We fit 6.6-litre V8 engines with automatic gearboxes into light trucks, and our present carburetor supply is ending. We need a four-barrel carburetor that drops onto the existing manifold and linkages.

1. Volume is 30,000 a year, at a factory cost of no more than 120 dollars.
2. It must pass 300 litres of air a second at a 5 kPa drop.
3. It must cruise steadily at light load. Flooring the pedal at 1,500 rpm must not make the engine stumble.
4. The manifold has four 45 mm openings at 47.6 mm centres in a square, and 5/16 in studs at 131.8 x 142.9 mm.
5. The air cleaner has a 130.2 mm opening and a central 1/4-20 stud. It must sit at most 95 mm above the manifold face, and has 65 mm of free height inside. Its base steps up 20 mm beyond 80 mm from the centre.
6. Limits are 280 mm wide, 305 mm long and 5.5 kg dry. Linkage clear of the manifold flange may hang 40 mm below its face.
7. Two 3/8 in fuel pipes arrive on the right, with 5/8-18 inverted-flare nuts, at 0.35 to 0.45 bar. Mechanics must check and set fuel level without dismantling.
8. The throttle cable pulls rearward on the left, through a 12.7 mm hole about 45 mm from the throttle axis. Pull: 45 N at most in use, 100 N when stamped on. The throttle must close by itself when released.
9. The gearbox kickdown rod fits a 5.5 mm pin, 46.5 mm from the throttle axis.
10. The driver sets the cold-start mixture with a dashboard cable: 1.6 mm wire, 55 mm travel, 100 N worst pull. It must stay where it is set.
11. Provide a capped take-off at the rear for a 3/8 in brake-servo hose.
12. It works from -25 to 80 °C, in petrol and vibration, and must meet the end-of-life vehicle rules on lead and chromium VI.

**Design reasoning**

**Big enough at full load, small enough at 1,500 rpm**

The two air demands pull against each other. Full power wants 300 l/s at 5 kPa. At 1,500 rpm the engine takes only about 70 l/s (6.6 l x 750 fillings a minute x 0.85).

I choose 42.9 mm throttle bores, which open into the 45 mm manifold holes, and venturis of 34.9 mm in front and 36.5 mm behind. Less the rims of the boosters, the small inner venturis, the four throats leave 3,825 mm². At 5 kPa air reaches 91 m/s, so the ideal flow is 349 l/s, and I need a flow coefficient of 0.86. An open plate and its shaft leave about 1,200 mm² of each bore, more than the venturi, so the throttles don't govern.

If all four barrels open together at 1,500 rpm, air passes at 18 m/s and the suction that lifts fuel is 0.2 kPa. Through the front pair alone it is 38 m/s and 0.9 kPa. So the front pair follows the pedal and the rear pair waits. A mechanical link could open the rear pair late in the pedal's travel, but a floored pedal would still open it at 1,500 rpm, and a second accelerator pump would have to cover the hole.

I let a diaphragm open the rear pair, using suction from a front venturi. Its spring has a rate of 0.114 N/mm and is fitted 9.2 mm short, so it pushes 1.05 N on about 1,020 mm². The rear pair therefore starts to move near 1 kPa, just above the 1,500 rpm signal. Full opening takes 20.1 mm of stroke and about 3.3 kPa, and 300 l/s gives 3.7 kPa. That margin is thin, and the rod's weight and the shaft's friction come off it. So the spring sits under a lid with four screws, and its rate must be settled on the flow bench before release. A link from the throttle lever runs in a slot: it leaves the rear pair free as the pedal goes down and forces it shut on release.

**Where the fuel sits**

Between neighbouring bores there is 4.7 mm, so no bowl fits in the middle. One bowl at one end would have to feed barrels across a 117 mm body, and at 0.5 g that tilts the fuel by 58 mm of head. I hang a bowl on each end, which also suits the two pipes.

The float must shut the needle against 0.45 bar. On a 3.2 mm seat that is 0.36 N. A 23 cm³ foam float, fully under, lifts 11 g net, or 0.11 N, and its 45.5 mm arm works against 9.5 mm at the needle: 0.53 N, or about 0.44 N after the weight of arm and needle. The seat is threaded, so a nut on top of the bowl sets the level, and a plug in the side shows it.

Cost decides the metering. The front pair does nearly all the idling and cruising, so it gets a 17 mm block with screwed-in jets, two mixture screws and a power valve that enriches under load. A second block behind would work and would still fit the length. But the rear pair opens only at high load, so it gets a 5 mm plate with plain drilled holes. For the same reason one bowl casting serves both ends; only the drilling differs.

**Pedal, pump and cold start**

The throttle lever sits on flats at the left end of a 9.45 mm steel shaft. A 100 N stamp at 45.5 mm is 4.55 N·m, about 80 MPa of torsion in the 5 mm flats, and C45 yields in shear only at about 200 MPa. A separate driver of 3 mm steel meets both throttle stops and pushes the loose kickdown lever, so the gearbox rod can't hold the throttle open.

Opening the throttle suddenly leans the mixture, because air responds before fuel. A cam on the shaft works a diaphragm pump under the front bowl: 3.2 mm on about 525 mm² gives 1.7 cm³. A spring on the pump arm's screw absorbs a fast stamp.

For cold starts one plate closes the air inlet over the front pair. The cable lever has a 39 mm radius and swings 73.7°, which takes 47 mm of cable. It stops against a horn on its own housing, so at the ends of its travel the driver's 100 N stays off the thin choke rod. A spring pressing about 69 N on the spindle's collar holds the setting by friction.

**Metals and processes**

At 30,000 a year dies pay, and the design depends on them: the metering faces carry 2.5 mm channels that a gasket closes, which sand casting can't hold. Main body, bowls, block and housings are zinc, which fills thin walls. The throttle body is aluminium, because zinc creeps under clamped studs on a hot manifold. Die casting asks for draft, even walls and straight drillings, hence the pockets and cores, which also save mass. Faces, bores and threads are machined afterwards. The shaft bores are reamed in line to a standard 9.5 mm, and the clearance comes off the shaft. At 9.45 mm the play is 0.05 to 0.08 mm; a shaft 0.01 mm thinner could reach 0.09 and leak more air at idle. Both throttle shafts get a baked PTFE film against friction, and their size counts over the film. Their tapped holes are masked from it, because thread lock doesn't hold on PTFE and a loose plate screw could jam the throttle.

Levers and brackets are stamped from sheet of one thickness each. Jets, needles and seats are turned brass, the cams are moulded acetal, and the gaskets are cut from nitrile-bound fibre sheet. Zinc castings, apart from the small bare adjusting nuts, and zinc-plated steel take trivalent passivation, which keeps chromium VI out. Standard screws, clips, O-rings, filters and the power valve are bought.

**Putting it together**

The shafts go into the throttle body, carrying their left-hand levers, cam and return spring. The plates are screwed on afterwards, since they wouldn't pass the shaft bores. The main body receives boosters, pump nozzle, choke and vent tubes, then joins the throttle body over a gasket with six screws from below. Choke housing and diaphragm unit follow on the right. Then come the rear plate and bowl, the front block and bowl, the pump arm and the fuel fittings. Each carburetor is adjusted and flow tested.

**Check against the brief**

1. Cost: not costed; dies, parts and assembly must be priced against the 120 dollars before dies are ordered. The rear plate, the shared bowl casting and the stamped levers serve it.
2. Airflow: to be tested; it needs a coefficient of 0.86.
3. Cruise and stumble: to be tested. The idle restrictions and the ports at the plates' edges must be set on a flow bench, because the mixture just off idle may come out rich.
4. Manifold: met, 131.8 x 142.9 mm with 8.7 mm holes, and 42.9 mm bores at 47.6 mm centres over the 45 mm openings.
5. Air cleaner: met. The 1/4-20 thread is central, the seat is at 83 mm (limit 95) and the ring is 129 mm across, for the 130.2 mm opening. The open choke plate stands 55 mm above the seat, where 65 mm is free, and the level adjusters 12 mm above it, under the 20 mm step.
6. Size: met, about 252 mm wide (limit 280) and 275 mm long (limit 305). The throttle lever swings 32 mm below the face (limit 40). Mass is estimated at just under 5 kg (limit 5.5), to be weighed.
7. Fuel: pipes and outside adjustment met. The needle holds by calculation to about 0.55 bar in cool petrol. At 80 °C petrol is some 7% lighter and the sum falls to about 0.47 bar, too near 0.45 to count as shown, so a larger float or a narrower seat must be worked out before release.
8. Throttle: the hole is met, 12.7 mm wide and 45.5 mm from the axis. The pull is estimated at 7 to 37 N, to be tested, as is the 100 N load on the whole linkage. **Self-closing is missed.** Idle vacuum presses the front plates with about 200 N; at a bare shaft's friction of 0.3 that is 0.28 N·m, and the return spring gives about 0.3. The rear plates, which the link must force shut, can add nearly as much again. The PTFE film should bring the friction to about 0.1 and the whole to 0.19 N·m, but that must be proved with the engine running and the film worn, and if the one spring breaks, nothing shuts the throttle. A second spring like it would add about 30 N to the pull at full throttle (0.63 N·m on a 21 mm arm), well past 45 N. The carburetor needs two softer springs, each well above 0.19 N·m at idle and together at most 0.8 N·m at full throttle (45 N, less about 7 N for the rest, on the same arm). The model below has only one, which fills the 12 mm between cam and lever, so the room and the anchors for two have to be worked out. Before release each must be shown to shut the throttle alone with the engine running, with the pull still within 45 N.
9. Kickdown pin: met, 5.5 mm thick and 46.5 mm from the axis.
10. Choke cable: travel met at 47 of the 55 mm; the 1.6 mm wire passes a 1.8 mm hole. Holding under vibration and the 100 N load are to be tested.
11. Servo take-off: met, a 9.5 mm tube with a rubber cap.
12. Temperature, fuel and vibration: to be tested. The plater must prove the coating free of chromium VI. The leaded brass and free-cutting steel rely on exemptions and must be declared.

Two more trade-offs remain. The wall over the diaphragm's signal drilling is about 0.9 mm at its thinnest, so first castings should be cut open there. The power valve's 28 mm over its corners is my estimate; it has a 29.5 mm window and must be checked against the supplier's drawing before dies are cut.

design.py (build123d, millimetres) builds the pieces and their assembly, and ends with product, the parts list, where each made piece names the folder of its shop programs. Its other words: bodies: what moves as one, the first standing still; joins: how the copies of a body hold; joints: a tree, each at 0 in the pose drawn; stops: copies that meet at the end of a range; loops: pins that close a linkage; followers: pushed along until they touch; springs: their two ends; order: each copy with the way it comes from, and how far; show: about six seconds of the product at work; stands: false if it is held, hung or bolted down; mounted: what a wall, door or bench holds; set: formed after fitting; along: threaded on before the wire is fixed; pushed: stays until it is moved on; slings: cloth or cord fast to two bodies; part_of: the larger machine; yearly: how many are made in a year; spec: the ratings, loads, sizes and flows of such a product; turn: leaves its place by turning; tolerances: datums, sizes and fits that matter, by piece. Part 1 of 4:

FILE: design.py
"""Four-barrel carburetor, 750 CFM, with vacuum secondaries and a manual choke.

Heights count from the manifold face. The primaries lie toward +y, the throttle lever toward -x.
Outlines are corners (x, y) or (x, y, radius); turned profiles are (radius, z).
"""
from collections import namedtuple
from functools import cache
from math import cos, radians, sin, tan

from build123d import *


# A machined hole. kind: drill, flat (flat floor), ream, or tap (d and depth are the thread's).
Bore = namedtuple("Bore", "at way d depth kind pitch", defaults=("drill", 0))
# A bend in a flat blank: its line, degrees up, and inside radius in thicknesses.
Bend = namedtuple("Bend", "start end angle r", defaults=(0.6,))
X, Y, Z = Vector(1, 0, 0), Vector(0, 1, 0), Vector(0, 0, 1)
SIDES = (-1, 1)
CORNERS = [(i, j) for j in SIDES for i in SIDES]
PITCH = {2.5: 0.45, 3: 0.5, 4: 0.7, 5: 0.8, 6: 1}
PAN_HEAD = {3: (5.6, 2.4), 4: (8, 3.1), 5: (9.5, 3.7)}
FINE = 0.75  # pitch of the fine M6 threads
DRAFT = 2
S235_R, S355_R = 0.8, 1.5  # the least bend radius of these steels, in thicknesses
GASKET, SEAL = 1, 0.8  # gasket sheet as cut, and as squeezed
RUBBER, RUBBER_GAP = 0.8, 0.65  # diaphragms, likewise
WASHER, FIBRE = 0.8, 0.71  # fibre sealing washers, likewise
PLAIN_WASHER, SPRING_WASHER = 0.8, 0.9  # for M4


def polar(r, angle, centre=(0, 0)):
    return centre[0] + r * cos(radians(angle)), centre[1] + r * sin(radians(angle))


def box(x0, x1, y0, y1, r=0):
    return [(x0, y0, r), (x1, y0, r), (x1, y1, r), (x0, y1, r)]


def both(half):
    """An outline that is symmetric about x = 0, from its right half."""
    return [*half, *((-x, *rest) for x, *rest in reversed(half))]


def flipped(corners, i, j):
    return [(i * x, j * y, *rest) for x, y, *rest in corners]


def tapped(at, way, d, depth, pitch=None):
    return Bore(at, way, d, depth, "tap", pitch or PITCH[d])


def passage(at, way, *steps):
    """A slanted drilling through a point; each step is (start, d, depth)."""
    way = Vector(way).normalized()
    return [Bore(Vector(at) + way * start, way, d, depth) for start, d, depth in steps]


def eased(r, *bends):
    """Bends at the wider radius that a stronger steel needs."""
    return [Bend(*bend, r) for bend in bends]


def neutral(r):
    """The neutral fibre of a bend of radius r, both in thicknesses."""
    return 0.38 if r <= 1 else 0.43


# ---------------------------------------------------------------- throttle body
STUD_X, STUD_Y, STUD_HOLE = 65.9, 71.45, 8.7  # square-bore flange, 5-3/16 x 5-5/8 in, for 5/16 in studs
BARREL, BORE = 23.8, 42.9  # half the barrel spacing; 1-11/16 in throttle bores
BARRELS = [(i * BARREL, j * BARREL) for i, j in CORNERS]
BASE_H, EAR_H, FLANGE_H, SHAFT_Z = 17.2, 11.3, 9.5, 8.5
PRIMARY, SECONDARY = (BARREL, SHAFT_Z), (-BARREL, SHAFT_Z)
SHAFT_BORE, SHAFT_D, SHAFT_BAR, SHAFT_TAP = 9.5, 9.45, 9.525, 9.2  # the shaft's size counts over its PTFE film
BODY_X, FACE = 53.5, 58.5  # half the main body's width and length
EAR = [(60, 45, 15), (77, 62, 12), (77, 82.5, 11), (58, 82.5, 14), (38, 62, 25)]
PRIMARY_BOSS, SECONDARY_BOSS = (-74.8, 72.6), (-66.5, 80)
BODY_SCREWS = [(i * x, y) for i in SIDES for x, y in ((48, -39.5), (45, 0), (48, 39.5))]
BODY_SCREW_Z = 9
BASE_POCKETS = [([(28, 0, 1.5), (38, -6, 1.5), (38, 6, 1.5)], 13), ([(42, 7, 1.5), (51.5, 7, 1.5), (51.5, 17, 1.5), (47, 17, 1.5)], 13),
                ([(34, 46, 1.5), (40.5, 42.5, 1.5), (44.5, 47, 3), (51.5, 47, 1.5), (51.5, 56, 3), (34, 56, 2)], 13),
                ([(55, 30, 1), (58, 30, 1), (58, 48, 3), (73, 63, 2), (61, 63.5, 3), (56, 76, 2), (41, 58.5, 1.5), (55, 58.5, 3)], 6), (box(55, 58, 1.5, 17, 1), 6)]  # outline and depth
IDLE_X, IDLE_Y, IDLE_Z, IDLE_PORT = 30.5, 54, 33, {1: 2, -1: 0.7}  # idle passages; the secondaries have a small fixed feed
TRANSFER_Y, TRANSFER_Z = 48, {1: 38.5, -1: IDLE_Z}  # transfer passages; they pass the mixture screws by, and end at the shut plates' edges
PORT_X, PORT_Y, PORT_Z, PORT_D, PORT_GRIP = -4, -78, 6, 9.525, 12  # brake servo port, for 3/8 in hose
IDLE_SCREW, IDLE_LEDGE, IDLE_WALL = (-80, 1), 9, 12.27
STOP_SCREW = (76, -38.5)
PUMP_PIVOT, PUMP_ARM_X = (52, 9), -86.5
STUD_HOLES = [Bore((i * STUD_X, j * STUD_Y, 0), Z, STUD_HOLE, EAR_H + 0.5) for i, j in CORNERS]
PORT_HOLE = Bore((PORT_X, PORT_Y, PORT_Z), Y, 7, 28)
BASE_HOLES = [
    *STUD_HOLES, PORT_HOLE,
    *(Bore((i * IDLE_X, j * IDLE_Y, z), *hole) for i, j in CORNERS for z, *hole in ((BASE_H, -Z, 2.5, 13), (1.5, Z, IDLE_PORT[j], 3))),
    *(passage((i * IDLE_X, j * TRANSFER_Y, BASE_H), (i * (BARREL - IDLE_X), j * (BARREL - TRANSFER_Y), -25), (-1, 1.8, 7.5))[0] for i, j in CORNERS),
    tapped((*IDLE_SCREW, 0), Z, 5, IDLE_LEDGE + 2),
    tapped((*STOP_SCREW, 0), Z, 3, FLANGE_H + 1),
    *(Bore((x0, y, z), X, SHAFT_BORE, x1 - x0 + 1, "ream") for (x0, x1), (y, z) in ((PRIMARY_BOSS, PRIMARY), (SECONDARY_BOSS, SECONDARY))),
    tapped((PUMP_ARM_X + 2, *PUMP_PIVOT), X, 4, 8),
    Bore((PORT_X, PORT_Y, PORT_Z), Y, PORT_D - 0.055, PORT_GRIP + 1, "ream"),
]

# ---------------------------------------------------------------- main body
BODY_Z = BASE_H + SEAL
THROAT_Z, VENTURI = 43, {1: 34.9, -1: 36.5}  # primary 1-3/8 in, secondary 1-7/16 in
BASIN_Z, RIM_Z, DECK_Z, RING_Z, WALL_Z, TOWER_Z = 68, 80.5, 83, 88, 106.5, 119
RIM_R, RING_R = 71, 64.5  # the ring takes an air cleaner with a 5-1/8 in opening
AIR_FLANGE = [(0, 79), (50, 79), (RIM_R, RIM_Z), (RIM_R - 0.2, DECK_Z, 1), (RING_R, DECK_Z), (RING_R - 0.2, RING_Z), (62.2, RING_Z), (62, DECK_Z), (0, DECK_Z)]
GASKET_FACE = box(-52.5, 52.5, BODY_Z, 77.5, 3)
TOWER_X, TOWER_Y, TOWER_R = 48.6, 53, 25.5  # the mouth of the choke tower
CHOKE, CHOKE_TILT, CHOKE_BORE = (27, 110.5), 14, 8
SIDE_POCKET = both([(4, 28, 1), (4, 22, 2), (34.6, 22, 2), (34.6, 28, 1.5), (55.4, 28, 2), (55.4, 65, 2)])
WEB_X, PAD_X, WEB_CORES = 33, 55, (37, 48.4)
VACUUM_ROOM = both([(2, 35.3, 1.5), (12.5, 46.8, 15), (28, 47.5, 1.5), (28, 55.3, 2)])
MIDDLE_CORE = [(*polar(13.8, angle), 2.5) for angle in range(0, 360, 90)]
ROD_WAY = (56.9, 12)  # where the choke rod passes the flange
BOWL_SCREWS = [(i * 45, z) for z in (23.8, 68.8) for i in SIDES]
MAIN_Z, BLEED_Z, BLEED_X, VENT_Z, PUMP_Z, VALVE_Z = 62, 70, 17, 71.5, 64.8, 41  # ports of the metering faces
PLATE_SCREWS = [(i * x, z) for x, z in ((37.3, BLEED_Z), (10, 65), (IDLE_X, TRANSFER_Z[1])) for i in SIDES]  # the last pair shares its gasket holes with the primary transfer ports
LEG_D, LEG_SHOULDER, BOOSTER_LEG, LEG_SEAT = 6, 7.6, 29, 7.95
VALVE_FLATS, VALVE_HEAD, VALVE_WINDOW = 25.4, 28, 29.5  # the standard 1/2-28 power valve's head, for a 1 in spanner, and its room
VENT_Y, VENT_D, VENT_WALL, VENT_BOSS_Z, VENT_GRIP, VENT_L, VENT_MITRE = 48.5, 8, 0.6, 102.5, 10, 32, 52
NOZZLE_Y, NOZZLE_Z, NOZZLE_H, BALL_SEAT_Z = 36, 82, 7.6, 69
SIGNAL = (-20, THROAT_Z)  # where the venturi's suction leaves for the diaphragm
HOUSING_SCREWS, CHOKE_SCREWS = [(-47.5, 35.5), (-25, 35.5)], [(4.5, THROAT_Z), (46, 56.5)]
PLATE_TAPS = [tapped((x, -FACE, z), Y, 3, 7.5) for x, z in PLATE_SCREWS]
BODY_THROUGH = [
    *(tapped((*at, BODY_Z), Z, 5, 12.5) for at in BODY_SCREWS),
    *(Bore((i * BARREL, j * FACE, MAIN_Z), -j * Y, LEG_D, 18, "ream") for i, j in CORNERS),
    *(Bore((0, j * FACE, VENT_Z), -j * Y, 4.5, FACE - VENT_Y) for j in SIDES),
]
BODY_BLIND = [
    *(tapped((x, j * FACE, z), -j * Y, 5, 13) for j in SIDES for x, z in BOWL_SCREWS),
    *(tapped((PAD_X, *at), -X, 4, 8.5) for at in HOUSING_SCREWS + CHOKE_SCREWS),
    *(Bore((0, j * VENT_Y, VENT_BOSS_Z), -Z, 6.5, VENT_BOSS_Z - VENT_Z + 3) for j in SIDES),
    *(Bore((i * BARREL, j * FACE, MAIN_Z), -j * Y, 7.5, FACE - BARREL - BOOSTER_LEG, "flat") for i, j in CORNERS),  # room to swage the boosters
    tapped((0, 0, WALL_Z), -Z, 6.35, 13, 1.27),  # 1/4-20 air cleaner stud
]
BODY_HOLES = [
    *BODY_THROUGH, *BODY_BLIND, *PLATE_TAPS,
    *(Bore((i * BLEED_X, j * FACE, BLEED_Z), -j * Y, 1, 7) for i, j in CORNERS),
    *(Bore((i * IDLE_X, j * FACE, BLEED_Z), -j * Y, 1.8, 9) for i, j in CORNERS),
    *(Bore((i * IDLE_X, FACE, IDLE_Z), -Y, 2, FACE - IDLE_Y) for i in SIDES),
    *(Bore((i * IDLE_X, j * FACE, TRANSFER_Z[j]), -j * Y, 2, FACE - TRANSFER_Y) for i, j in CORNERS),
    *(Bore((i * IDLE_X, j * y, BODY_Z), Z, 2.5, z - BODY_Z + 1.5) for i, j in CORNERS for y, z in ((IDLE_Y, IDLE_Z), (TRANSFER_Y, TRANSFER_Z[j]))),
    *(Bore((0, j * VENT_Y, VENT_BOSS_Z), -Z, VENT_D - 0.03, VENT_GRIP + 1, "ream") for j in SIDES),  # the tubes' ends are knurled
    *passage((PAD_X, *SIGNAL), (BARREL - PAD_X, BARREL - SIGNAL[0]), (-5, 3.2, 15), (10, 2.8, 28)),
    Bore((*ROD_WAY, DECK_Z), -Z, 7.4, 5.5, "flat"),
    Bore((BODY_X, *CHOKE), -X, CHOKE_BORE, 2 * BODY_X, "ream"),
    tapped((0, NOZZLE_Y, NOZZLE_Z), -Z, 6, 8.5, FINE),
    Bore((0, NOZZLE_Y, NOZZLE_Z), -Z, 5, NOZZLE_Z - BALL_SEAT_Z, "flat"),
    Bore((0, NOZZLE_Y, BALL_SEAT_Z), -Z, 3, BALL_SEAT_Z - PUMP_Z + 0.2),
    Bore((0, FACE, PUMP_Z), -Y, 2.5, FACE - NOZZLE_Y),
]
BOOSTER = [(6.7, -19), (7.7, -19), (8.3, 0), (7.8, 7), (6.8, 7), (5.2, 3), (5, 0)]

# ---------------------------------------------------------------- bowls (y = 0 is the gasket face)
BOWL_X, BOWL_Z, BOWL_DEEP, BAND_DEEP, WALL = 52, (17.9, 77.4), 35.5, 37.5, 2.4
NEEDLE_Y, HINGE_Y, HINGE_Z, NEEDLE_TOP = -52.5, -62, 52.3, 87
NEEDLE_BOSS = [(0, 72), (8.2, 72), (7.9, NEEDLE_TOP), (0, NEEDLE_TOP)]
INLET_SLOPE, INLET_APEX, INLET_REACH = 40, 80, 51.5
INLET_BOSS = [(0, 14.1), (2, 14.1), (3.5, 13), (25, 12.1), (27.5, 11.2), (32, 8)]  # (back from the mouth, radius)
GABLE = both([(27, 52), (33, 64.8), (10, 84.1, 14)])
FEED_Y, FEED_D, RIB_Y = -56.2, 4, -52.9  # the fuel passage and its rib
GABLE_CORES = [(both([(27.5, 50.6), (29.5, 64.5), (18.3, 74)]), RIB_Y), (both([(27, 51.2), (27, 53.4), (6, 71), (6, 61)]), -58)]
BOSS_CORES = [(box(2.5, 14, -12, 12), -40), ([(11.4, -10.8), (28, -9), (28, 9), (11.4, 10.8)], RIB_Y), *((box(3, 13.5, i * 9.2, i * 11.8), -45) for i in SIDES),
              *((box(11.8, 26.5, i * 2.7, i * 7.8), -59.5) for i in SIDES)]
INLET_THREAD, FLARE_THREAD, SEAT_THREAD = (22.225, 1.27), (15.875, 1.411), (9.525, 0.794)  # 7/8-20, 5/8-18, 3/8-32
JET_THREAD, VALVE_THREAD, SIGHT_THREAD = (6.35, 0.794), (12.7, 0.907), (7.938, 1.058)  # 1/4-32, 1/2-28, 5/16-24
SIGHT = (51.3, -19, 58)
SEAT_BORE, POCKET_Z = 8, (36.3, 62.7)
BRACKET_Y, BRACKET_SCREWS = -29, [(i * 4.2, 28.5) for i in SIDES]
PUMP, PAD_Z, OUTLET_Z = (26, -18.6), 14, 21.3
PUMP_SCREWS = [(i * 12.5, j * 15) for i, j in CORNERS]
PUMP_TAPS = [tapped((PUMP[0] + x, PUMP[1] + y, PAD_Z), Z, 3, 7) for x, y in PUMP_SCREWS]
PUMP_ROOF, PUMP_FLOOR = 23, 25.5

# ---------------------------------------------------------------- metering block and plate
BLOCK_T, PLATE_T, JET_Z, DOWN_X, MIXTURE_Y = 17, 5, 31, 36, -4.5
CHANNELS = [  # path, width and depth of the grooves that the gasket closes
    ([(BLEED_X, BLEED_Z), (BLEED_X, 55), (BARREL, 50)], 2.5, 2.5),  # bleed air into the main well
    ([(IDLE_X, 44), (IDLE_X, BLEED_Z), (DOWN_X, BLEED_Z - 6), (DOWN_X, IDLE_Z)], 2.5, 2.5),  # idle well and down leg
]
IDLE_JETS = [passage((i * 27, -1.2, 45), polar(1, -90 + i * 70), (0, 0.8, 3))[0] for i in SIDES]  # from main well to idle well
PUMP_CHANNEL = [(PUMP[0], OUTLET_Z), (17.7, 24), (17.7, 49), (0, PUMP_Z)]  # between the power valve's window and the main well
BLOCK_X = GASKET_FACE[1][0]
BLOCK_POCKETS = [
    (both([(5, 49.5, 4), (9, 44, 1), (18, 44, 1.5), (18, 68, 4), (29.5, 68, 4), (29.5, 36.8, 1.5), (48.5, 36.8, 1.5), (48.5, 74.6, 3)]), 12.5),
    ([(22, 20.8, 1.5), (22, 24.8, 1.5), (18, 26.5, 1.5), *both([(18, 38, 1.5), (9, 38, 1), (5, 32.5, 4)]), (-18, 25.5, 4), (-29.5, 25.5, 1), (-30.5, 29.2, 1), (-48.5, 29.2, 1.5), (-48.5, 20.8, 3)], 12.5),
    *((box(i * 30, i * 48, 28, 40, 1), 9) for i in SIDES), (box(42, 48.5, 20.8, 29.2, 3), 12.5),
]
BLOCK_HOLES = [
    *(Bore((x, 0, z), -Y, 5.5, BLOCK_T + 0.5) for x, z in BOWL_SCREWS + [(0, VENT_Z)]),
    Bore((PUMP[0], 0, OUTLET_Z), -Y, 2.5, BLOCK_T + 0.5),
    *(Bore((i * x, 0, IDLE_Z), -Y, 3, 5.7) for i in SIDES for x in (IDLE_X, DOWN_X)),
    tapped((0, 0, VALVE_Z), -Y, VALVE_THREAD[0], BLOCK_T + 2, VALVE_THREAD[1]),
    *(tapped((i * BARREL, -BLOCK_T, JET_Z), Y, JET_THREAD[0], 7, JET_THREAD[1]) for i in SIDES),
    *(Bore((i * BLOCK_X, MIXTURE_Y, IDLE_Z), -i * X, *hole) for i in SIDES for hole in ((6.5, 2.5, "flat"), (4.5, 6.5), (4, 13.5, "tap", PITCH[4]), (3.2, 15.5))),
    *(Bore((i * (DOWN_X + 1), MIXTURE_Y, IDLE_Z), -i * X, 1.5, 5.5) for i in SIDES),  # seats of the mixture screws
    *(hole for i in SIDES for hole in passage((i * 5.9, -1.6, VALVE_Z), polar(1, -90 + i * 64), (0, 1.8, 12), (12, 1.5, 5.6))),  # power valve restrictions
    *IDLE_JETS,
]

# ---------------------------------------------------------------- small turned and headed pieces
JET = [(2.6, -5), (JET_THREAD[0] / 2, -4.4), (JET_THREAD[0] / 2, -1.3), (2.6, -1.3), (2.6, 0), (4.7, 0), (4.7, 3.5)]
JET_HOLES = [Bore((0, 0, -5), Z, 3, 2.5), Bore((0, 0, -5), Z, 2, 9, "ream")]
SEAT_Z, ORIFICE_Z, RING_GROOVE_Z, SEAT_FLATS, FLATS_Z = (53, 91), 61.4, 68, 7.9, 85
SEAT_CONE = (3.2, 1.6)  # across and deep: the narrow 90 degree face that the needle shuts on
SEAT = [(3.5, SEAT_Z[0]), (3.95, SEAT_Z[0] + 1), (3.95, RING_GROOVE_Z - 1), (2.75, RING_GROOVE_Z - 1), (2.75, RING_GROOVE_Z + 1), (3.95, RING_GROOVE_Z + 1), (3.95, 71.5),
        (2.9, 71.5), (2.9, 80.5), (SEAT_THREAD[0] / 2, 80.5), (SEAT_THREAD[0] / 2, SEAT_Z[1])]
SEAT_HOLES = [Bore((0, 0, SEAT_Z[0]), Z, 4.5, ORIFICE_Z - SEAT_Z[0], "flat"), Bore((0, 0, SEAT_Z[0]), Z, 2.8, 23), tapped((0, 0, SEAT_Z[1]), -Z, 6, 8, FINE),
              Bore((-5, 0, 75), X, 3, 10), Bore((-5, 0, 59.6), X, 3, 10)]
NEEDLE = [(1.1, 1.3), (1.1, 0.7), (0.7, 0.7), (0.7, 0), (2.2, 0), (2.2, -10), (1, -11)]
NEEDLE_TIP = [(0.4, 3.1), (1.9, 1.6), (2, 0)]  # rubber, 90 degrees
NUT_FLATS, NUT_H = 15.9, 4
LOCK_SCREW = [(2.5, -7), (3, -6.5), (3, 0), (7.25, 0), (7.25, 2.3), (6.9, 2.7)]
FITTING_FLATS, FITTING_Z, FLARE_Z = 25.4, (-7.7, 10.3), -1.2
FITTING = [(10.3, FITTING_Z[0]), (INLET_THREAD[0] / 2, -6.9), (INLET_THREAD[0] / 2, -2), (10.2, -2), (10.2, 0), (13.7, 0), (14.2, 0.4), (14.2, 4.5), (12.6, 5.3),
           (9.9, 5.3), (9.9, 9.8), (9.4, FITTING_Z[1])]
FITTING_HOLES = [Bore((0, 0, FITTING_Z[0]), Z, 9.97, 9, "ream"), Bore((0, 0, FITTING_Z[1]), -Z, 14.5, FITTING_Z[1] - FLARE_Z, "flat"),
                 tapped((0, 0, FITTING_Z[1]), -Z, FLARE_THREAD[0], 7, FLARE_THREAD[1])]
FLARE_SEAT = [(3.8, 3.2), (6, 1), (7, 1), (7, 0), (5.02, 0), (5.02, -3), (4.8, -3.5)]  # SAE 45 degree inverted flare for 3/8 in pipe
FLARE_HOLE = Bore((0, 0, -3.5), Z, 7, 7)
SIGHT_PLUG = [(3.3, -5.5), (SIGHT_THREAD[0] / 2, -4.8), (SIGHT_THREAD[0] / 2, -1.6), (3.2, -1.6), (3.2, 0), (5.7, 0), (5.7, 2)]
MIXTURE_SCREW = [(0.3, -21), (1.3, -16.5), (1.3, -13), (1.5, -13), (2, -12.5), (2, 0), (3.5, 0), (3.5, 3)]
MIXTURE_NECK = 7  # plain, so that the O-ring seals over five turns from the seat
NOZZLE_SCREW = [(2.5, -16), (3, -15.5), (3, -7.5), (2.4, -7.5), (2.4, -1.5), (3, -1.5), (3, 0), (5, 0), (5, 3)]
NOZZLE_SCREW_HOLES = [Bore((0, 0, -16), Z, 2.5, 13), Bore((-3, 0, -4.5), X, 2, 6)]
NOZZLE = [(5, 0), (5.8, 0.8), (5.8, NOZZLE_H - 0.8), (5, NOZZLE_H)]
NOZZLE_HOLES = [Bore((0, 0, 0), Z, 6.5, NOZZLE_H + 0.5), *(passage((*polar(6.5, a), 1.6), (*polar(-1, a), 0.7), (0, 0.8, 4.6))[0] for a in (-27, -153))]  # aimed at the boosters
SLOT_W, SLOT_DEEP = 1.2, 1.2  # screwdriver slots
KICKDOWN_STUD = [(2, 0), (2.75, 0), (2.75, 7), (2.25, 7), (2.25, 8), (2.75, 8), (2.75, 9.4), (2.2, 10)]
LEVER_PIN = [(2, 0), (2.8, 0), (2.8, 2.4), (1.6, 2.4), (1.6, 4.6), (1.15, 4.6), (1.15, 5.3), (1.6, 5.3), (1.6, 7.3), (1.2, 7.8)]

SWIVEL = [(2.2, 4.5), (2.5, 4.2), (2.5, 2.95), (2, 2.95), (2, 2.2), (2.5, 2.2), (2.5, 0), (4, 0), (4, -8.6), (3.6, -9)]
SWIVEL_HOLES = [tapped((0, 0, -9), Z, 3, 7.5), Bore((0, -4, -2.2), Y, 1.8, 8)]
PEEN, TAIL_L, STUD_TAIL = (0.6, 0.7), 0.95, 1.2  # overhang and height of a peened head, and the tails that make it
BOOSTER_HOLE = Bore((0, -BOOSTER_LEG - STUD_TAIL, 0), Y, 3.6, BOOSTER_LEG - 3)
CAP = [(0, 23), (4.6, 23, 1), (4.6, 0), (7.5, 0), (7.3, 25.5, 2), (1.6, 25.5), (1.4, 26.3), (0, 26.3)]
PORT_L, PORT_WALL = 35, 1

# ---------------------------------------------------------------- throttle shafts and levers (flats in y, z about their pivots)
SHUT, FAST_IDLE, TRAVEL = 12, 2, 78  # the plates' slant at idle; how far the shut choke holds the primaries open; idle to full
FLATS, END_FLATS, SPIGOT_D, PLATE_GAUGE, PLATE_PITCH = 6.4, 5, 8, 1, 20
SHAFT_HOLES = [tapped((0, -PLATE_GAUGE / 2, i * BARREL + j * PLATE_PITCH / 2), -Y, 3, 5.5) for i, j in CORNERS]
LEVER_X, LEVER_T = -101.5, 2.5
DRIVER_X, DRIVER_T, KICKDOWN_X, KICKDOWN_T = -80.8, 3, -77.6, 2.5
LINK_LEVER_X, FAST_LEVER_X, ROD_LEVER_X, SMALL_T = -90.5, 73, 81.5, 2
PRIMARY_SHAFT = LEVER_X, FAST_LEVER_X, [(FLATS, DRIVER_X + DRIVER_T), (END_FLATS, LEVER_X + LEVER_T)]  # peened end, shoulder of the tapped spigot, flats (across, up to)
SECONDARY_SHAFT = LINK_LEVER_X, ROD_LEVER_X, [(END_FLATS, LINK_LEVER_X + SMALL_T)]
LINK_X, LINK_D, LINK_PIN, SLOT_END, SLOT_L = -94.7, 3, (-16, 0), (-9.6, 11.5), 20.6
LINK_END = (SECONDARY[0] + SLOT_END[0] - PRIMARY[0] - LINK_PIN[0], SLOT_END[1] - LINK_PIN[1])
LINK = [(-11, 0, 0), (0, 0, 0), (0, *LINK_END), (9.5, *LINK_END), (9.5, LINK_END[0] - 8, LINK_END[1])]
LINK_COTTER = (-8.2, 0, 0)
COIL_R, COIL_WIRE, COIL_PITCH, COIL_TURNS, COIL_X, COIL_LEGS = 10.9, 1.7, 2, 5, -87.9, (13.5, 10, 6.5)
THROTTLE_LEVER = [(4, -26.5, 2), (4, -15.5, 2), (18, -8, 8), (18, 29, 1.5), (23, 33.5, 1.5), (39, 33.5, 2), (39, 44, 2), (23, 44, 1.5), (23, 59, 11), (0, 59, 11), (-4, 38, 6),
                  (-14, 33, 4), (-14, 13, 1.4), (-17, 13, 1.4), (-17, 18, 2), (-26, 18, 4), (-26, 0, 8), (-18, -13.5, 3), (-12, -13.5, 1.3), (-12, -21, 1.3),
                  (-17, -21), (-18.5, -16.7, 2), (-24, -16.7, 4), (-32, -22.5, 1.3), (-32, -26.5, 1.3)]
THROTTLE_HOLES = [(11, 47.2, 12.7), (1, 34, 4), (11, 34.3, 5), (*LINK_PIN, LINK_D + 0.2), (-COIL_R, 0.3 - COIL_LEGS[1], 2.8), (-22, -21.5, 3.4)]
THROTTLE_BENDS = eased(S235_R, ((-14, 18.5), (18, 18.5), -70), ((-14, 25.1), (18, 25.1), 70), ((26.5, 44), (26.5, 33.5), -90), ((4, -17.8), (-12, -17.8), -90), ((-15, -26.5), (-15, -21), 90))
LINK_LEVER = [(-6, -7.5, 6), (7, -7.5, 6), (17, 8, 8), (17, 19, 5), (-15.5, 19, 5), (-15.5, 8, 8)]
CRANK = polar(16, 180 + TRAVEL / 2)
ROD_LEVER = [(7.5, -7, 6), (7.5, 8, 7), (-22.8, 8, 1), (-22.8, 2.5, 1), (-11, 2.5, 1), (-11, -2, 2), (-18.7, -10.2, 4), (-12.5, -16.2, 4), (-2, -7, 4)]
ROD_LEVER_BENDS = [((-14, 2.5), (-14, 8), -90)]
DRIVER = [(-26.5, -15.5, 2), (-4, -15.5, 10), (8.5, -6, 8), (21, 13, 6), (21, 40.9, 6), (16, 48.5, 2.5), (11, 40.9, 6), (11, 19.85), (-8.85, 0, 7), (-8.85, -10, 2), (-26.5, -10, 1.5)]
DRIVER_BENDS = [((11, 22.5), (21, 22.5), 90), ((11, 30.2), (21, 30.2), -90)]
TAB_ROOT, TAB_SLOPE, TAB_W, TAB_L = (12.5, 39.3), 36, 14, 11.2
KICKDOWN = [(-9, -9, 8.5), (8, -9, 8), (33, 14, 8), (33, 40, 4), polar(TAB_W, TAB_SLOPE, polar(3, TAB_SLOPE - 90, TAB_ROOT)),
            (*polar(TAB_W, TAB_SLOPE, polar(TAB_L, TAB_SLOPE + 90, TAB_ROOT)), 2), (*polar(TAB_L, TAB_SLOPE + 90, TAB_ROOT), 2), polar(3, TAB_SLOPE - 90, TAB_ROOT), (23, 29, 4), (23, 18, 4), (4, 9, 4), (-9, 9, 8.5)]
KICKDOWN_BENDS, KICKDOWN_PIN = [(TAB_ROOT, polar(TAB_W, TAB_SLOPE, TAB_ROOT), 90)], (24.5, 39.5)
FAST_SLOPE, FAST_X, FAST_TAB = 35, 81, -5
SPINDLE = (BARREL, 34.5)  # the choke's cable lever and fast-idle cam turn here
FAST_ARM = (SPINDLE[1] - SHAFT_Z) * cos(radians(FAST_SLOPE))
FAST_LEVER = [(7.5, -7.5, 7), (7.5, 5, 6), (-8.5, 13, 2), (-8.5, FAST_ARM - 4.5, 1), (7.2, FAST_ARM - 4.5, 3), (7.2, FAST_ARM + 4.5, 3), (-15, FAST_ARM + 4.5, 4), (-15, 8, 6), (-6, -7.5, 6)]
FAST_BENDS = [((FAST_TAB + 0.34, FAST_ARM + 4.5), (FAST_TAB + 0.34, FAST_ARM - 4.5), 90)]
FAST_HOLE = tapped((FAST_TAB, FAST_ARM, FAST_X - FAST_LEVER_X), X, 4, 3.5)

# ---------------------------------------------------------------- accelerator pump
CAM_X, CAM_T, CAM_R, CAM_CENTRE = -87, 3.5, 10.5, polar(2.6, -25)
ARM_T, ARM_REACH, ARM_TAB = 1.5, FACE + 2 * SEAL + BLOCK_T - PUMP[1] + 4.5 - PUMP_PIVOT[0], 21
TAIL = SHAFT_Z + CAM_CENTRE[1] + CAM_R - PUMP_PIVOT[1]
OVERRIDE_X = -80.3
PUMP_ARM = [(-32, TAIL, 1), (-13, TAIL, 3), (-6, -7, 6), (8, -7, 8), (30, 6, 10), (74, 6, 2), (74, 18, 4), (53, 18, 0.8), (53, 36, 3), (41.5, 36, 3), (41.5, 16, 0.8), (39, 16, 0.8), (39, 25, 1.5),
            (24, 25, 1.5), (24, 18, 1.5), (35.5, 18, 0.8), (35.5, 15.5, 0.8), (26, 15.5, 6), (6, 7, 8), (-4, 7, 4), (-10, TAIL + 6, 4), (-32, TAIL + 6, 3)]
PUMP_ARM_BENDS = [((41.5, ARM_TAB + 0.25), (53, ARM_TAB + 0.25), 90), ((56, 18), (56, 6), 90), ((33, 18), (33, 25), -90)]
DISH, COVER_T, COVER_DEEP, COVER_HALF = 1.8, 3.5, 4.4, (17.5, 18.4)
COVER = box(-COVER_HALF[0], COVER_HALF[0], -COVER_HALF[1], COVER_HALF[1], 5)
ROCKER, ROCKER_PIN = (18, -9.5), 2.5  # the pump lever's pivot, from the middle of the cover's face
COVER_HOLES = [*(Bore((*at, 0), -Z, 3.4, COVER_T + 0.5) for at in PUMP_SCREWS), Bore((ROCKER[0], -5.5, ROCKER[1]), Y, ROCKER_PIN, 11)]
PUMP_LEVER = [(-21, -3.5, 3), (8, -3.5, 6), (24, 0, 6), (41, 0, 2), (41, 17.5, 2), (29, 17.5, 2), (29, 5.5, 1), (21, 5.5, 6), (6, 3.5, 6), (-3, 3.5, 6), (-15, 1.2, 1), (-15.5, 4.5, 2), (-21, 4.5, 2)]
PUMP_LEVER_BENDS = [((29, 8.39), (41, 8.39), 90)]
DISC_D, DISC_T = 22, 0.8  # diaphragm plates
DISC_TOP, RIVET_GRIP = RUBBER_GAP + DISC_T, RUBBER_GAP + 2 * DISC_T
UMBRELLA = [(0, -1.2), (2, -1.2), (5, -0.8), (5, 0), (1.25, 0), (1.25, 2.5), (1.6, 2.5), (0.8, 4.5), (0, 4.5)]

# ---------------------------------------------------------------- floats
ARM_GAUGE, ARM_DROP, FLOAT_DROP, NEEDLE_LIFT = 0.8, 4.6, 11, 1.72
FLOAT_ARM = both([(12.5, -3.5, 3), (12.5, 3.5, 3), (4, 3.5, 0.5), (4, 50, 2)])
FLOAT_ARM_BENDS = [((i * 5.3, i * 3.5), (i * 5.3, -i * 3.5), 90) for i in SIDES]
FLOAT_BRACKET = both([(8, -28, 2), (8, -19.5, 1), (5, -18.5, 0.5), (5, -15.8, 0.5), (28, -15.8, 6), (43, -3, 3), (43, 3.3, 3), (37.5, 3.3, 3), (23, -11.3, 3)])
FLOAT_BRACKET_BENDS = [((i * 6.4, -13.55 + i * 2.25), (i * 6.4, -13.55 - i * 2.25), 90) for i in SIDES]
FLOAT_ARM_EYE, FLOAT_BRACKET_EYE = 9.24, 39.57  # the hinge holes in the flat
FLOAT, FLOAT_Y = (78, 17, 20), 45.5
ARM_IN_FLOAT = Pos(0, -FLOAT_Y, -ARM_GAUGE)

# ---------------------------------------------------------------- secondary diaphragm (z = 0 is the housing's rim)
POT = (87, SECONDARY[0] + CRANK[0], 64.5)
POT_HALF, POT_R, LID_EAR, LID_ROOF = 29.5, 25, 6.4, 8.9
POT_FLANGE = box(-POT_HALF, POT_HALF, -POT_HALF, POT_HALF, 4.5)
LID_SCREWS = [(i * 24.4, j * 24.4) for i, j in CORNERS]
POT_PORT = (-25.5, SIGNAL[0] - POT[1])
POT_WALL = [(POT_R, 0), (28.9, 0), (28.6, -7.5, 4), (14.5, -23.5, 4), (6.7, -23.5), (6.3, -33.8), (4.4, -33.8), (4.8, -21.7), (13, -21, 3), (POT_R - 0.2, -7, 3)]
FOOT_X, DISH_Z = 72.6, -18.7
STROKE = -2 * CRANK[1]
ROD_D, ROD_HOLE, ROD_EYE, ROD_FLAT, ROD_THREAD = 4, 3.3, 4, 16, 12
ROD_L = POT[2] + RUBBER_GAP + LID_ROOF - STROKE - SHAFT_Z - CRANK[1]  # eye to tip; the tip meets the lid at full throttle
POT_HOLES = [
    *(tapped((*at, 0), -Z, 4, 8.5) for at in LID_SCREWS),
    *(Bore(Vector(FOOT_X + 0.5, *at) - POT, -X, 8.5, 0.5, "flat") for at in HOUSING_SCREWS),
    *(Bore(Vector(PAD_X, *at) - POT, X, 4.5, FOOT_X - PAD_X + 1) for at in HOUSING_SCREWS),
    *(Bore((PAD_X - POT[0], POT_PORT[1], THROAT_Z - POT[2]), X, *hole) for hole in ((8.6, 1.2, "flat"), (1.2, 6))),
]
BRACKET_T, BRACKET_EYE, CLAMP_SCREW = 1.5, 54.8, (123, -40.2, 52.8)
CABLE_BRACKET = [(19.5, -29, 2), (33.8, -29, 3), (32.9, -12, 0.8), (60.1, -12, 1.5), (60.1, 10, 1.5), (32.9, 10, 0.8), (33.8, 29, 3), (19.5, 29, 2), (19.5, 21.5, 2), (29, 10, 14), (29, -10, 14), (19.5, -21.5, 2)]
CABLE_BRACKET_BENDS = eased(S355_R, ((36.02, 10), (36.02, -12), -90))
CLAMP_W = 7
CLAMP_BENDS = [((CLAMP_W, -6), (-CLAMP_W, -6), -90), *(((-CLAMP_W, v), (CLAMP_W, v), a) for v, a in ((5.8, 45), (9.1, -90), (12.4, 45)))]

# ---------------------------------------------------------------- choke
CHOKE_SHAFT_D, CHOKE_END, CHOKE_LEVER_X, CHOKE_GAUGE, CHOKE_PITCH = 7.92, -55.6, 54.4, 1.2, 56
CHOKE_SLIT, SLIT_SAW, SLIT_OFF, CHOKE_HEADS = 84, 25, 6.8, 2.9  # the plate lies in a slit, under two countersunk screws
CHOKE_SHAFT_HOLES = [Bore((0, CHOKE_BORE / 2, i * CHOKE_PITCH / 2), -Y, *hole) for hole in ((2.9, 3.8), (2.5, 9, "tap", PITCH[2.5])) for i in SIDES]
CHOKE_PLATE = both([(3.2, -21.6, 3), (6, -26, 1), (47.9, -26, 4.5), (47.9, 27.8, 26), (6.6, 27.8, 1), (6.6, 16.2, 6)])
SMALL_D, SMALL_FLATS = 6, 4.5  # the keyed ends of choke shaft and spindle
CHOKE_CRANK, CAM_CRANK = polar(20, 150), polar(20, 55)
CHOKE_LEVER = [(6, -6, 5.5), (6, 5, 5), (-12, 13, 4), (-16, 17.5, 2), (-22, 13.5, 4), (-22, 6, 4), (-3, -6, 5)]
CHOKE_ROD_D, CHOKE_ROD_X = 2.2, 52.6
ROD_END = (SPINDLE[0] + CAM_CRANK[0] - CHOKE[0] - CHOKE_CRANK[0], SPINDLE[1] + CAM_CRANK[1] - CHOKE[1] - CHOKE_CRANK[1])
CHOKE_ROD = [(5.7, 0, 0), (0, 0, 0), (0, 0, -9), (4.3, 0, -12), (4.3, 0, -50), (4.3, *ROD_END), (16, *ROD_END)]
ROD_COTTER = (13.5, *ROD_END)
CHOKE_CAM_X, CHOKE_BOSS_X, BRIDGE_T, COLLAR_X, CABLE_LEVER_X = (62, 85), (85, 96), 3, 104, 108.5
BRIDGE = [(-26, 2, 4), (4, -10, 7), (31.5, 22.5, 5), (22, 31, 5), (-26, 14, 4)]
BRIDGE_FEET = [(y - SPINDLE[0], z - SPINDLE[1]) for y, z in CHOKE_SCREWS]
BRIDGE_HOLE = Bore((0, 0, CHOKE_BOSS_X[1] - CHOKE_BOSS_X[0]), -Z, SMALL_D, 13, "ream")
LOBE_R, LOBE_E, LOBE_HOLLOW = 7.5, 3, both([(2.2, 4.8, 3), (6.4, 1.2, 0.8), (3.6, 8.8, 4.5)])  # fast-idle cam
SPINDLE_R, SPINDLE_END, CLIP_X = 2.92, 115.2, CHOKE_CAM_X[0] - 0.75
SPINDLE_PROFILE = [(2.6, 59.8), (SPINDLE_R, 60.2), (SPINDLE_R, CLIP_X), (2, CLIP_X), (2, CHOKE_CAM_X[0]), (SPINDLE_R, CHOKE_CAM_X[0]), (SPINDLE_R, COLLAR_X),
                   (5, COLLAR_X), (5, CABLE_LEVER_X), (3, CABLE_LEVER_X), (3, SPINDLE_END - 0.6), (2.4, SPINDLE_END)]
CABLE_LEAN, CABLE_SWING, CABLE_W, CABLE_EYE, SWIVEL_AT = 40, 73.7, 7.5, 46, (0, 39, 18.2)
CABLE_TAIL = polar(17, -CABLE_LEAN)  # tail and arm meet the horn, so that the hand's force never reaches the choke rod
CABLE_ARM = [(CABLE_W, CABLE_EYE + 6, 7), (-CABLE_W, CABLE_EYE + 6, 7), (-CABLE_W, -1.5, 6), (*polar(6, -90 - CABLE_LEAN, CABLE_TAIL), 3), (*CABLE_TAIL, 1),
             (CABLE_W, -CABLE_W * tan(radians(CABLE_LEAN)), 1.5)]
STOP_HORN = [(8.3, -0.4, 2), (20, -0.4, 1.5), (20, 7, 1.5), (13.2, 7, 1.5)]
CABLE_BENDS = eased(S355_R, *(((-CABLE_W, v), (CABLE_W, v), angle) for v, angle in ((12.5, 45), (38, -45))))

# ---------------------------------------------------------------- coil springs: wire, outside, fitted and free length, active turns
IDLE_SPRING, FAST_SPRING, OVERRIDE_SPRING = (1, 7.8, 10.4, 14, 4), (0.8, 6.2, 10.6, 15, 6), (0.8, 7.6, 13, 16.5, 4.5)
PUMP_SPRING, POT_SPRING, FRICTION_SPRING = (0.9, 14, 10, 19, 3), (0.65, 19, 26.8, 36, 2.5), (1.3, 9.8, COLLAR_X - CHOKE_BOSS_X[1], 11.4, 2.25)
LIFT = 28  # the manifold face above the foot of the throttle lever


# ================================================================ features
def outline(corners, mode=Mode.ADD):
    """Draws a polygon with rounded corners in the open sketch."""
    with BuildLine(mode=Mode.PRIVATE) as rim:
        FilletPolyline(*[c[:2] for c in corners], radius=[sum(c[2:]) for c in corners], close=True)
    face = Face(rim.wire())
    add(face if face.normal_at().Z > 0 else -face, mode=mode)


def pierce(*holes):
    """Cuts round holes (x, y, d) in the open sketch."""
    for x, y, d in holes:
        with Locations((x, y)):
            Circle(d / 2, mode=Mode.SUBTRACT)


def keyhole(d, flats, turn=0, play=0.06):
    """Cuts a hole with two flats in the open sketch."""
    with BuildSketch(mode=Mode.PRIVATE) as hole:
        Circle((d + play) / 2)
        Rectangle(2 * d, flats + play, rotation=turn, mode=Mode.INTERSECT)
    add(hole.sketch, mode=Mode.SUBTRACT)


def pad(plane, corners, height, taper=DRAFT, edge=0, crown=None, mode=Mode.ADD):
    """Extrudes an outline with draft. crown (axis, radius) rounds the far edges along that axis, edge the far rim."""
    with BuildPart(mode=Mode.PRIVATE) as prism:
        with BuildSketch():
            outline(corners)
        extrude(amount=abs(height))
        if taper:
            draft(prism.faces().filter_by(Plane.XY, reverse=True), Plane.XY, taper)
        if crown:
            fillet(prism.edges().group_by(Axis.Z)[-1].filter_by(crown[0]), crown[1])
        if edge:
            flanks = prism.faces().sort_by(crown[0] if crown else Axis.Z)
            rim = flanks[0].edges() + flanks[-1].edges()
            fillet([e for e in rim if e.center().Z > 0.01], edge)
    add(plane * (prism.part if height > 0 else prism.part.mirror(Plane.XY)), mode=mode)


def post(plane, at, d, height, taper=DRAFT, mode=Mode.ADD):
    """A round boss or cored hole with draft."""
    foot = Plane(plane.from_local_coords(at), z_dir=plane.z_dir * height)
    add(Solid.make_cone(d / 2, d / 2 - abs(height) * tan(radians(taper)), abs(height), foot), mode=mode)


def turned(profile, at=(0, 0, 0), mode=Mode.ADD):
    """Revolves a closed profile about z."""
    with BuildPart(mode=Mode.PRIVATE) as body:
        with BuildSketch(Plane.XZ):
            outline(profile)
        revolve(axis=Axis.Z)
    add(Pos(*at) * body.part, mode=mode)


def solid(profile):
    """Closes a profile along its axis."""
    return [(0, profile[0][1]), *profile, (0, profile[-1][1])]


def spring_ring(r, z):
    """The profile of a rib, r outside, that centres a spring under a roof at z."""
    return [(r, z), (r - 0.2, z - 1.5), (r - 1.4, z - 1.5), (r - 1.6, z)]


def pilot(hole):
    """Diameter, depth, point length and point angle of the drill that goes first; fine drills are HSS, large ones flat."""
    d, beyond = {"tap": (hole.d - hole.pitch, 1.6 * hole.pitch), "ream": (hole.d - 0.2, 0.6)}.get(hole.kind, (hole.d, 0))
    d = round(d + 0.001, 1) if d < 13 else round(2 * d) / 2
    angle = 180 if hole.kind == "flat" or d > 13 else 140 if d > 4 else 118
    return d, hole.depth + beyond, round(d / 2 / tan(radians(angle / 2)), 3), angle


def core_pin(hole):
    """The tapered pin that cores a hole for its drill."""
    d, depth, *_ = pilot(hole)
    length = min(depth, 5.5 * d) + 0.7
    return Solid.make_cone(d / 2 - 0.25, d / 2 - 0.25 - length * tan(radians(1)), length, Plane(hole.at, z_dir=hole.way).offset(-1))


def core(holes):
    add([core_pin(hole) for hole in holes], mode=Mode.SUBTRACT)


def drill(holes):
    """Cuts machined holes, with the points of their drills."""
    cutters = []
    for hole in holes:
        d, depth, point, _ = pilot(hole)
        steps = dict.fromkeys([(hole.d / 2, -0.3), (hole.d / 2, hole.depth), (d / 2, hole.depth), (d / 2, depth)])
        section = Face(Wire.make_polygon([(0, -0.3), *steps, (0, depth + point)]))
        cutters.append(Plane(hole.at, z_dir=hole.way) * Solid.revolve(Plane.XZ * section, 360, Axis.Z))
    add(cutters, mode=Mode.SUBTRACT)


def flats(across, z0, z1):
    """Mills two flats, square to y, on a piece along z."""
    with Locations(*[(0, j * (across / 2 + 5), (z0 + z1) / 2) for j in SIDES]):
        Box(20, 10, abs(z1 - z0), mode=Mode.SUBTRACT)


def peen(d, z, way, across=None):
    """The head that is peened on a spigot's end at z."""
    with BuildSketch(Plane.XY.offset(z), mode=Mode.PRIVATE) as head:
        Circle(d / 2 + PEEN[0])
        Rectangle(2 * d, (across or 2 * d) + 2 * PEEN[0], mode=Mode.INTERSECT)
    extrude(head.sketch, amount=way * PEEN[1])


def slotted(profile, holes=(), ends=(-1,)):
    """A turned or headed screw with a slot in its head, or in both ends."""
    with BuildPart() as screw:
        turned(solid(profile))
        with Locations(*[(0, 0, profile[k][1]) for k in ends]):
            Box(20, SLOT_W, 2 * SLOT_DEEP, mode=Mode.SUBTRACT)
        if holes:
            drill(holes)
    return screw.part


def cotter_hole(at, d):
    return Bore(Vector(at) + Z * d / 2, -Z, 1, d)


def wire(points, d, cotter):
    """Round wire, bent at a radius of its own diameter and drilled for a cotter pin."""
    with BuildPart() as rod:
        with BuildLine() as path:
            FilletPolyline(*points, radius=d)
        with BuildSketch(Plane(points[0], z_dir=Vector(points[1]) - Vector(points[0]))):
            Circle(d / 2)
        sweep(path=path.wire())
        drill([cotter_hole(cotter, d)])
    return rod.part


def folded(blank, bends):
    """Bends a flat blank. A flange lies left of its line, and outer bends come last."""
    t = blank.bounding_box().size.Z
    for start, end, angle, r in (Bend(*bend) for bend in reversed(bends)):
        start, end, up = Vector(start), Vector(end), angle > 0
        line, width = Plane((start + end) / 2, x_dir=end - start), (end - start).length
        zone = radians(abs(angle)) * (r + neutral(r)) * t
        sides = (blank - Solid.extrude(Face.make_rect(width + 0.02, zone, line), Z * t)).solids()
        flange, base = sides.sort_by_distance(line.from_local_coords((0, zone / 2, t / 2)))
        hinge = Axis(line.from_local_coords((0, -zone / 2, (1 + r) * t if up else -r * t)), line.x_dir * angle)
        knuckle = Solid.revolve(line * Pos(0, -zone / 2, t / 2) * Face.make_rect(width, t, Plane.XZ), abs(angle), hinge)
        blank = Part() + [base, knuckle, flange.translate(line.y_dir * -zone).rotate(hinge, abs(angle))]
    return blank


def inlet(side):
    """The mouth of a bowl's inlet boss, with z pointing out."""
    x, z = polar(1, -INLET_SLOPE)
    way = Vector(side * x, 0, z)
    return Plane(Vector(0, NEEDLE_Y, INLET_APEX) + way * INLET_REACH, x_dir=Y, z_dir=way)


def channel(path, width, depth, stock):
    """Cuts a cast groove in a metering face."""
    with BuildPart(mode=Mode.PRIVATE) as groove:
        for a, b in zip(path, path[1:]):
            a, b = Vector(a), Vector(b)
            with BuildSketch(Plane((a + b) / 2, x_dir=b - a)):
                SlotCenterToCenter((b - a).length, width)
            extrude(amount=depth + stock, taper=DRAFT if depth > 3 else 0)
    add(Plane.XZ.offset(-stock) * groove.part, mode=Mode.SUBTRACT)

# ================================================================ die castings (stock: metal left on faces that are milled)
def cast_throttle_body(stock=0):
    floor = Plane.XY.offset(-1)
    with BuildPart() as base:
        flange = both([(x, -y, r) for x, y, r in reversed(EAR)] + EAR)
        pad(Plane.XY, flange, EAR_H, edge=0.8)
        pad(Plane.XZ.offset(-90), both([(38, FLANGE_H), (66, EAR_H + 0.5)]), 180, 0, mode=Mode.SUBTRACT)
        pad(Plane.XY, box(-BODY_X - 1, BODY_X + 1, -FACE - 0.5, FACE + 0.5, 5), BASE_H + stock)
        for i, j in CORNERS:  # ribs out to the ears
            rib = Plane((i * 50, j * 42, 0), x_dir=(i, j * 0.9, 0), z_dir=(j * 0.9, -i, 0))
            for side in SIDES:
                pad(rib, [(0, 5), (27, 5), (26.7, EAR_H + 1.6), (0, BASE_H - 0.3)], side * 2.5, 25)
        for (x0, x1), (y, _) in ((PRIMARY_BOSS, PRIMARY), (SECONDARY_BOSS, SECONDARY)):
            pad(Plane.XY, box(x0, x1, y - 8.5, y + 8.5), BASE_H - 0.2, crown=(Axis.X, 7))
        pad(Plane.XY, box(55, SECONDARY_BOSS[1] - 0.3, STOP_SCREW[1] - 4, -BARREL, 2), FLANGE_H - 1)
        pad(Plane.XY, box(PUMP_ARM_X + 1.5, -50, PUMP_PIVOT[0] - 4.6, PUMP_PIVOT[0] + 4.6), 14, crown=(Axis.X, 3.5))
        pad(Plane.XY, box(-86, -50, -5, 10, 3), IDLE_LEDGE)  # carries the idle screw
        pad(Plane.XY, box(-91, -50, 6, IDLE_WALL, 1.5), 16.5)  # full-throttle stop
        pad(Plane.XY, box(PORT_X - 8.2, PORT_X + 8.2, PORT_Y, -55), 14, crown=(Axis.Y, 7))
        pad(Plane.XY, [(PORT_X + x, y) for x, y in both([(7, PORT_Y + 2), (26, -60)])], 4.7)
        if stock:
            extrude(base.faces().sort_by(Axis.Z)[0], amount=stock)
        with BuildPart(mode=Mode.SUBTRACT):  # cores
            pad(floor, MIDDLE_CORE, 14, 3)
            for j in SIDES:  # manifold vacuum wells
                pad(floor, flipped(VACUUM_ROOM, 1, j), 17 + 3 * j, 3)
                pad(floor, flipped(box(-14, 14, 38.5, 43.5), 1, j), 4)
            for i, j in CORNERS:
                post(floor, (i * BARREL, j * BARREL), BORE - 0.8, 20, 1)
                pad(floor, flipped(box(IDLE_X - 1.2, IDLE_X + 1.8, 42, IDLE_Y + 1.5, 1), i, j), 2.5)  # idle discharge groove
                for pocket, depth in BASE_POCKETS[j > 0:]:
                    pad(floor, flipped(pocket, i, j), depth + 1, 3)
            for ends, at in ((PRIMARY_BOSS, PRIMARY), (SECONDARY_BOSS, SECONDARY)):
                for i, x in zip(SIDES, ends):
                    post(Plane.YZ.offset(x), at, SHAFT_BORE - 0.6, i * (BARREL + 23) - x, 1)
            post(Plane.YZ.offset(PUMP_ARM_X + 1), PUMP_PIVOT, 7, 1)
            for at in BODY_SCREWS:
                turned(solid([(5.6, -1), (5.1, BODY_SCREW_Z), (3.1, BODY_SCREW_Z), (2.7, BASE_H + 1)]), at)
        core([*STUD_HOLES, PORT_HOLE])
    return base.part


def make_throttle_body():
    with BuildPart() as base:
        add(cast_throttle_body())
        with Locations(*BARRELS):
            Hole(BORE / 2)
        drill(BASE_HOLES)
    return base.part


def window_core(side):
    """Cores a metering face's window, and behind it the web between two venturis."""
    face = Plane.XZ.offset(FACE + 1)
    with BuildPart(mode=Mode.PRIVATE) as pins:
        post(face, (0, VALVE_Z), VALVE_WINDOW, -7)
        for z in WEB_CORES:
            post(face, (0, z), 6.4, -45.5, 0.6)
    return pins.part.rotate(Axis.Z, 90 + 90 * side)
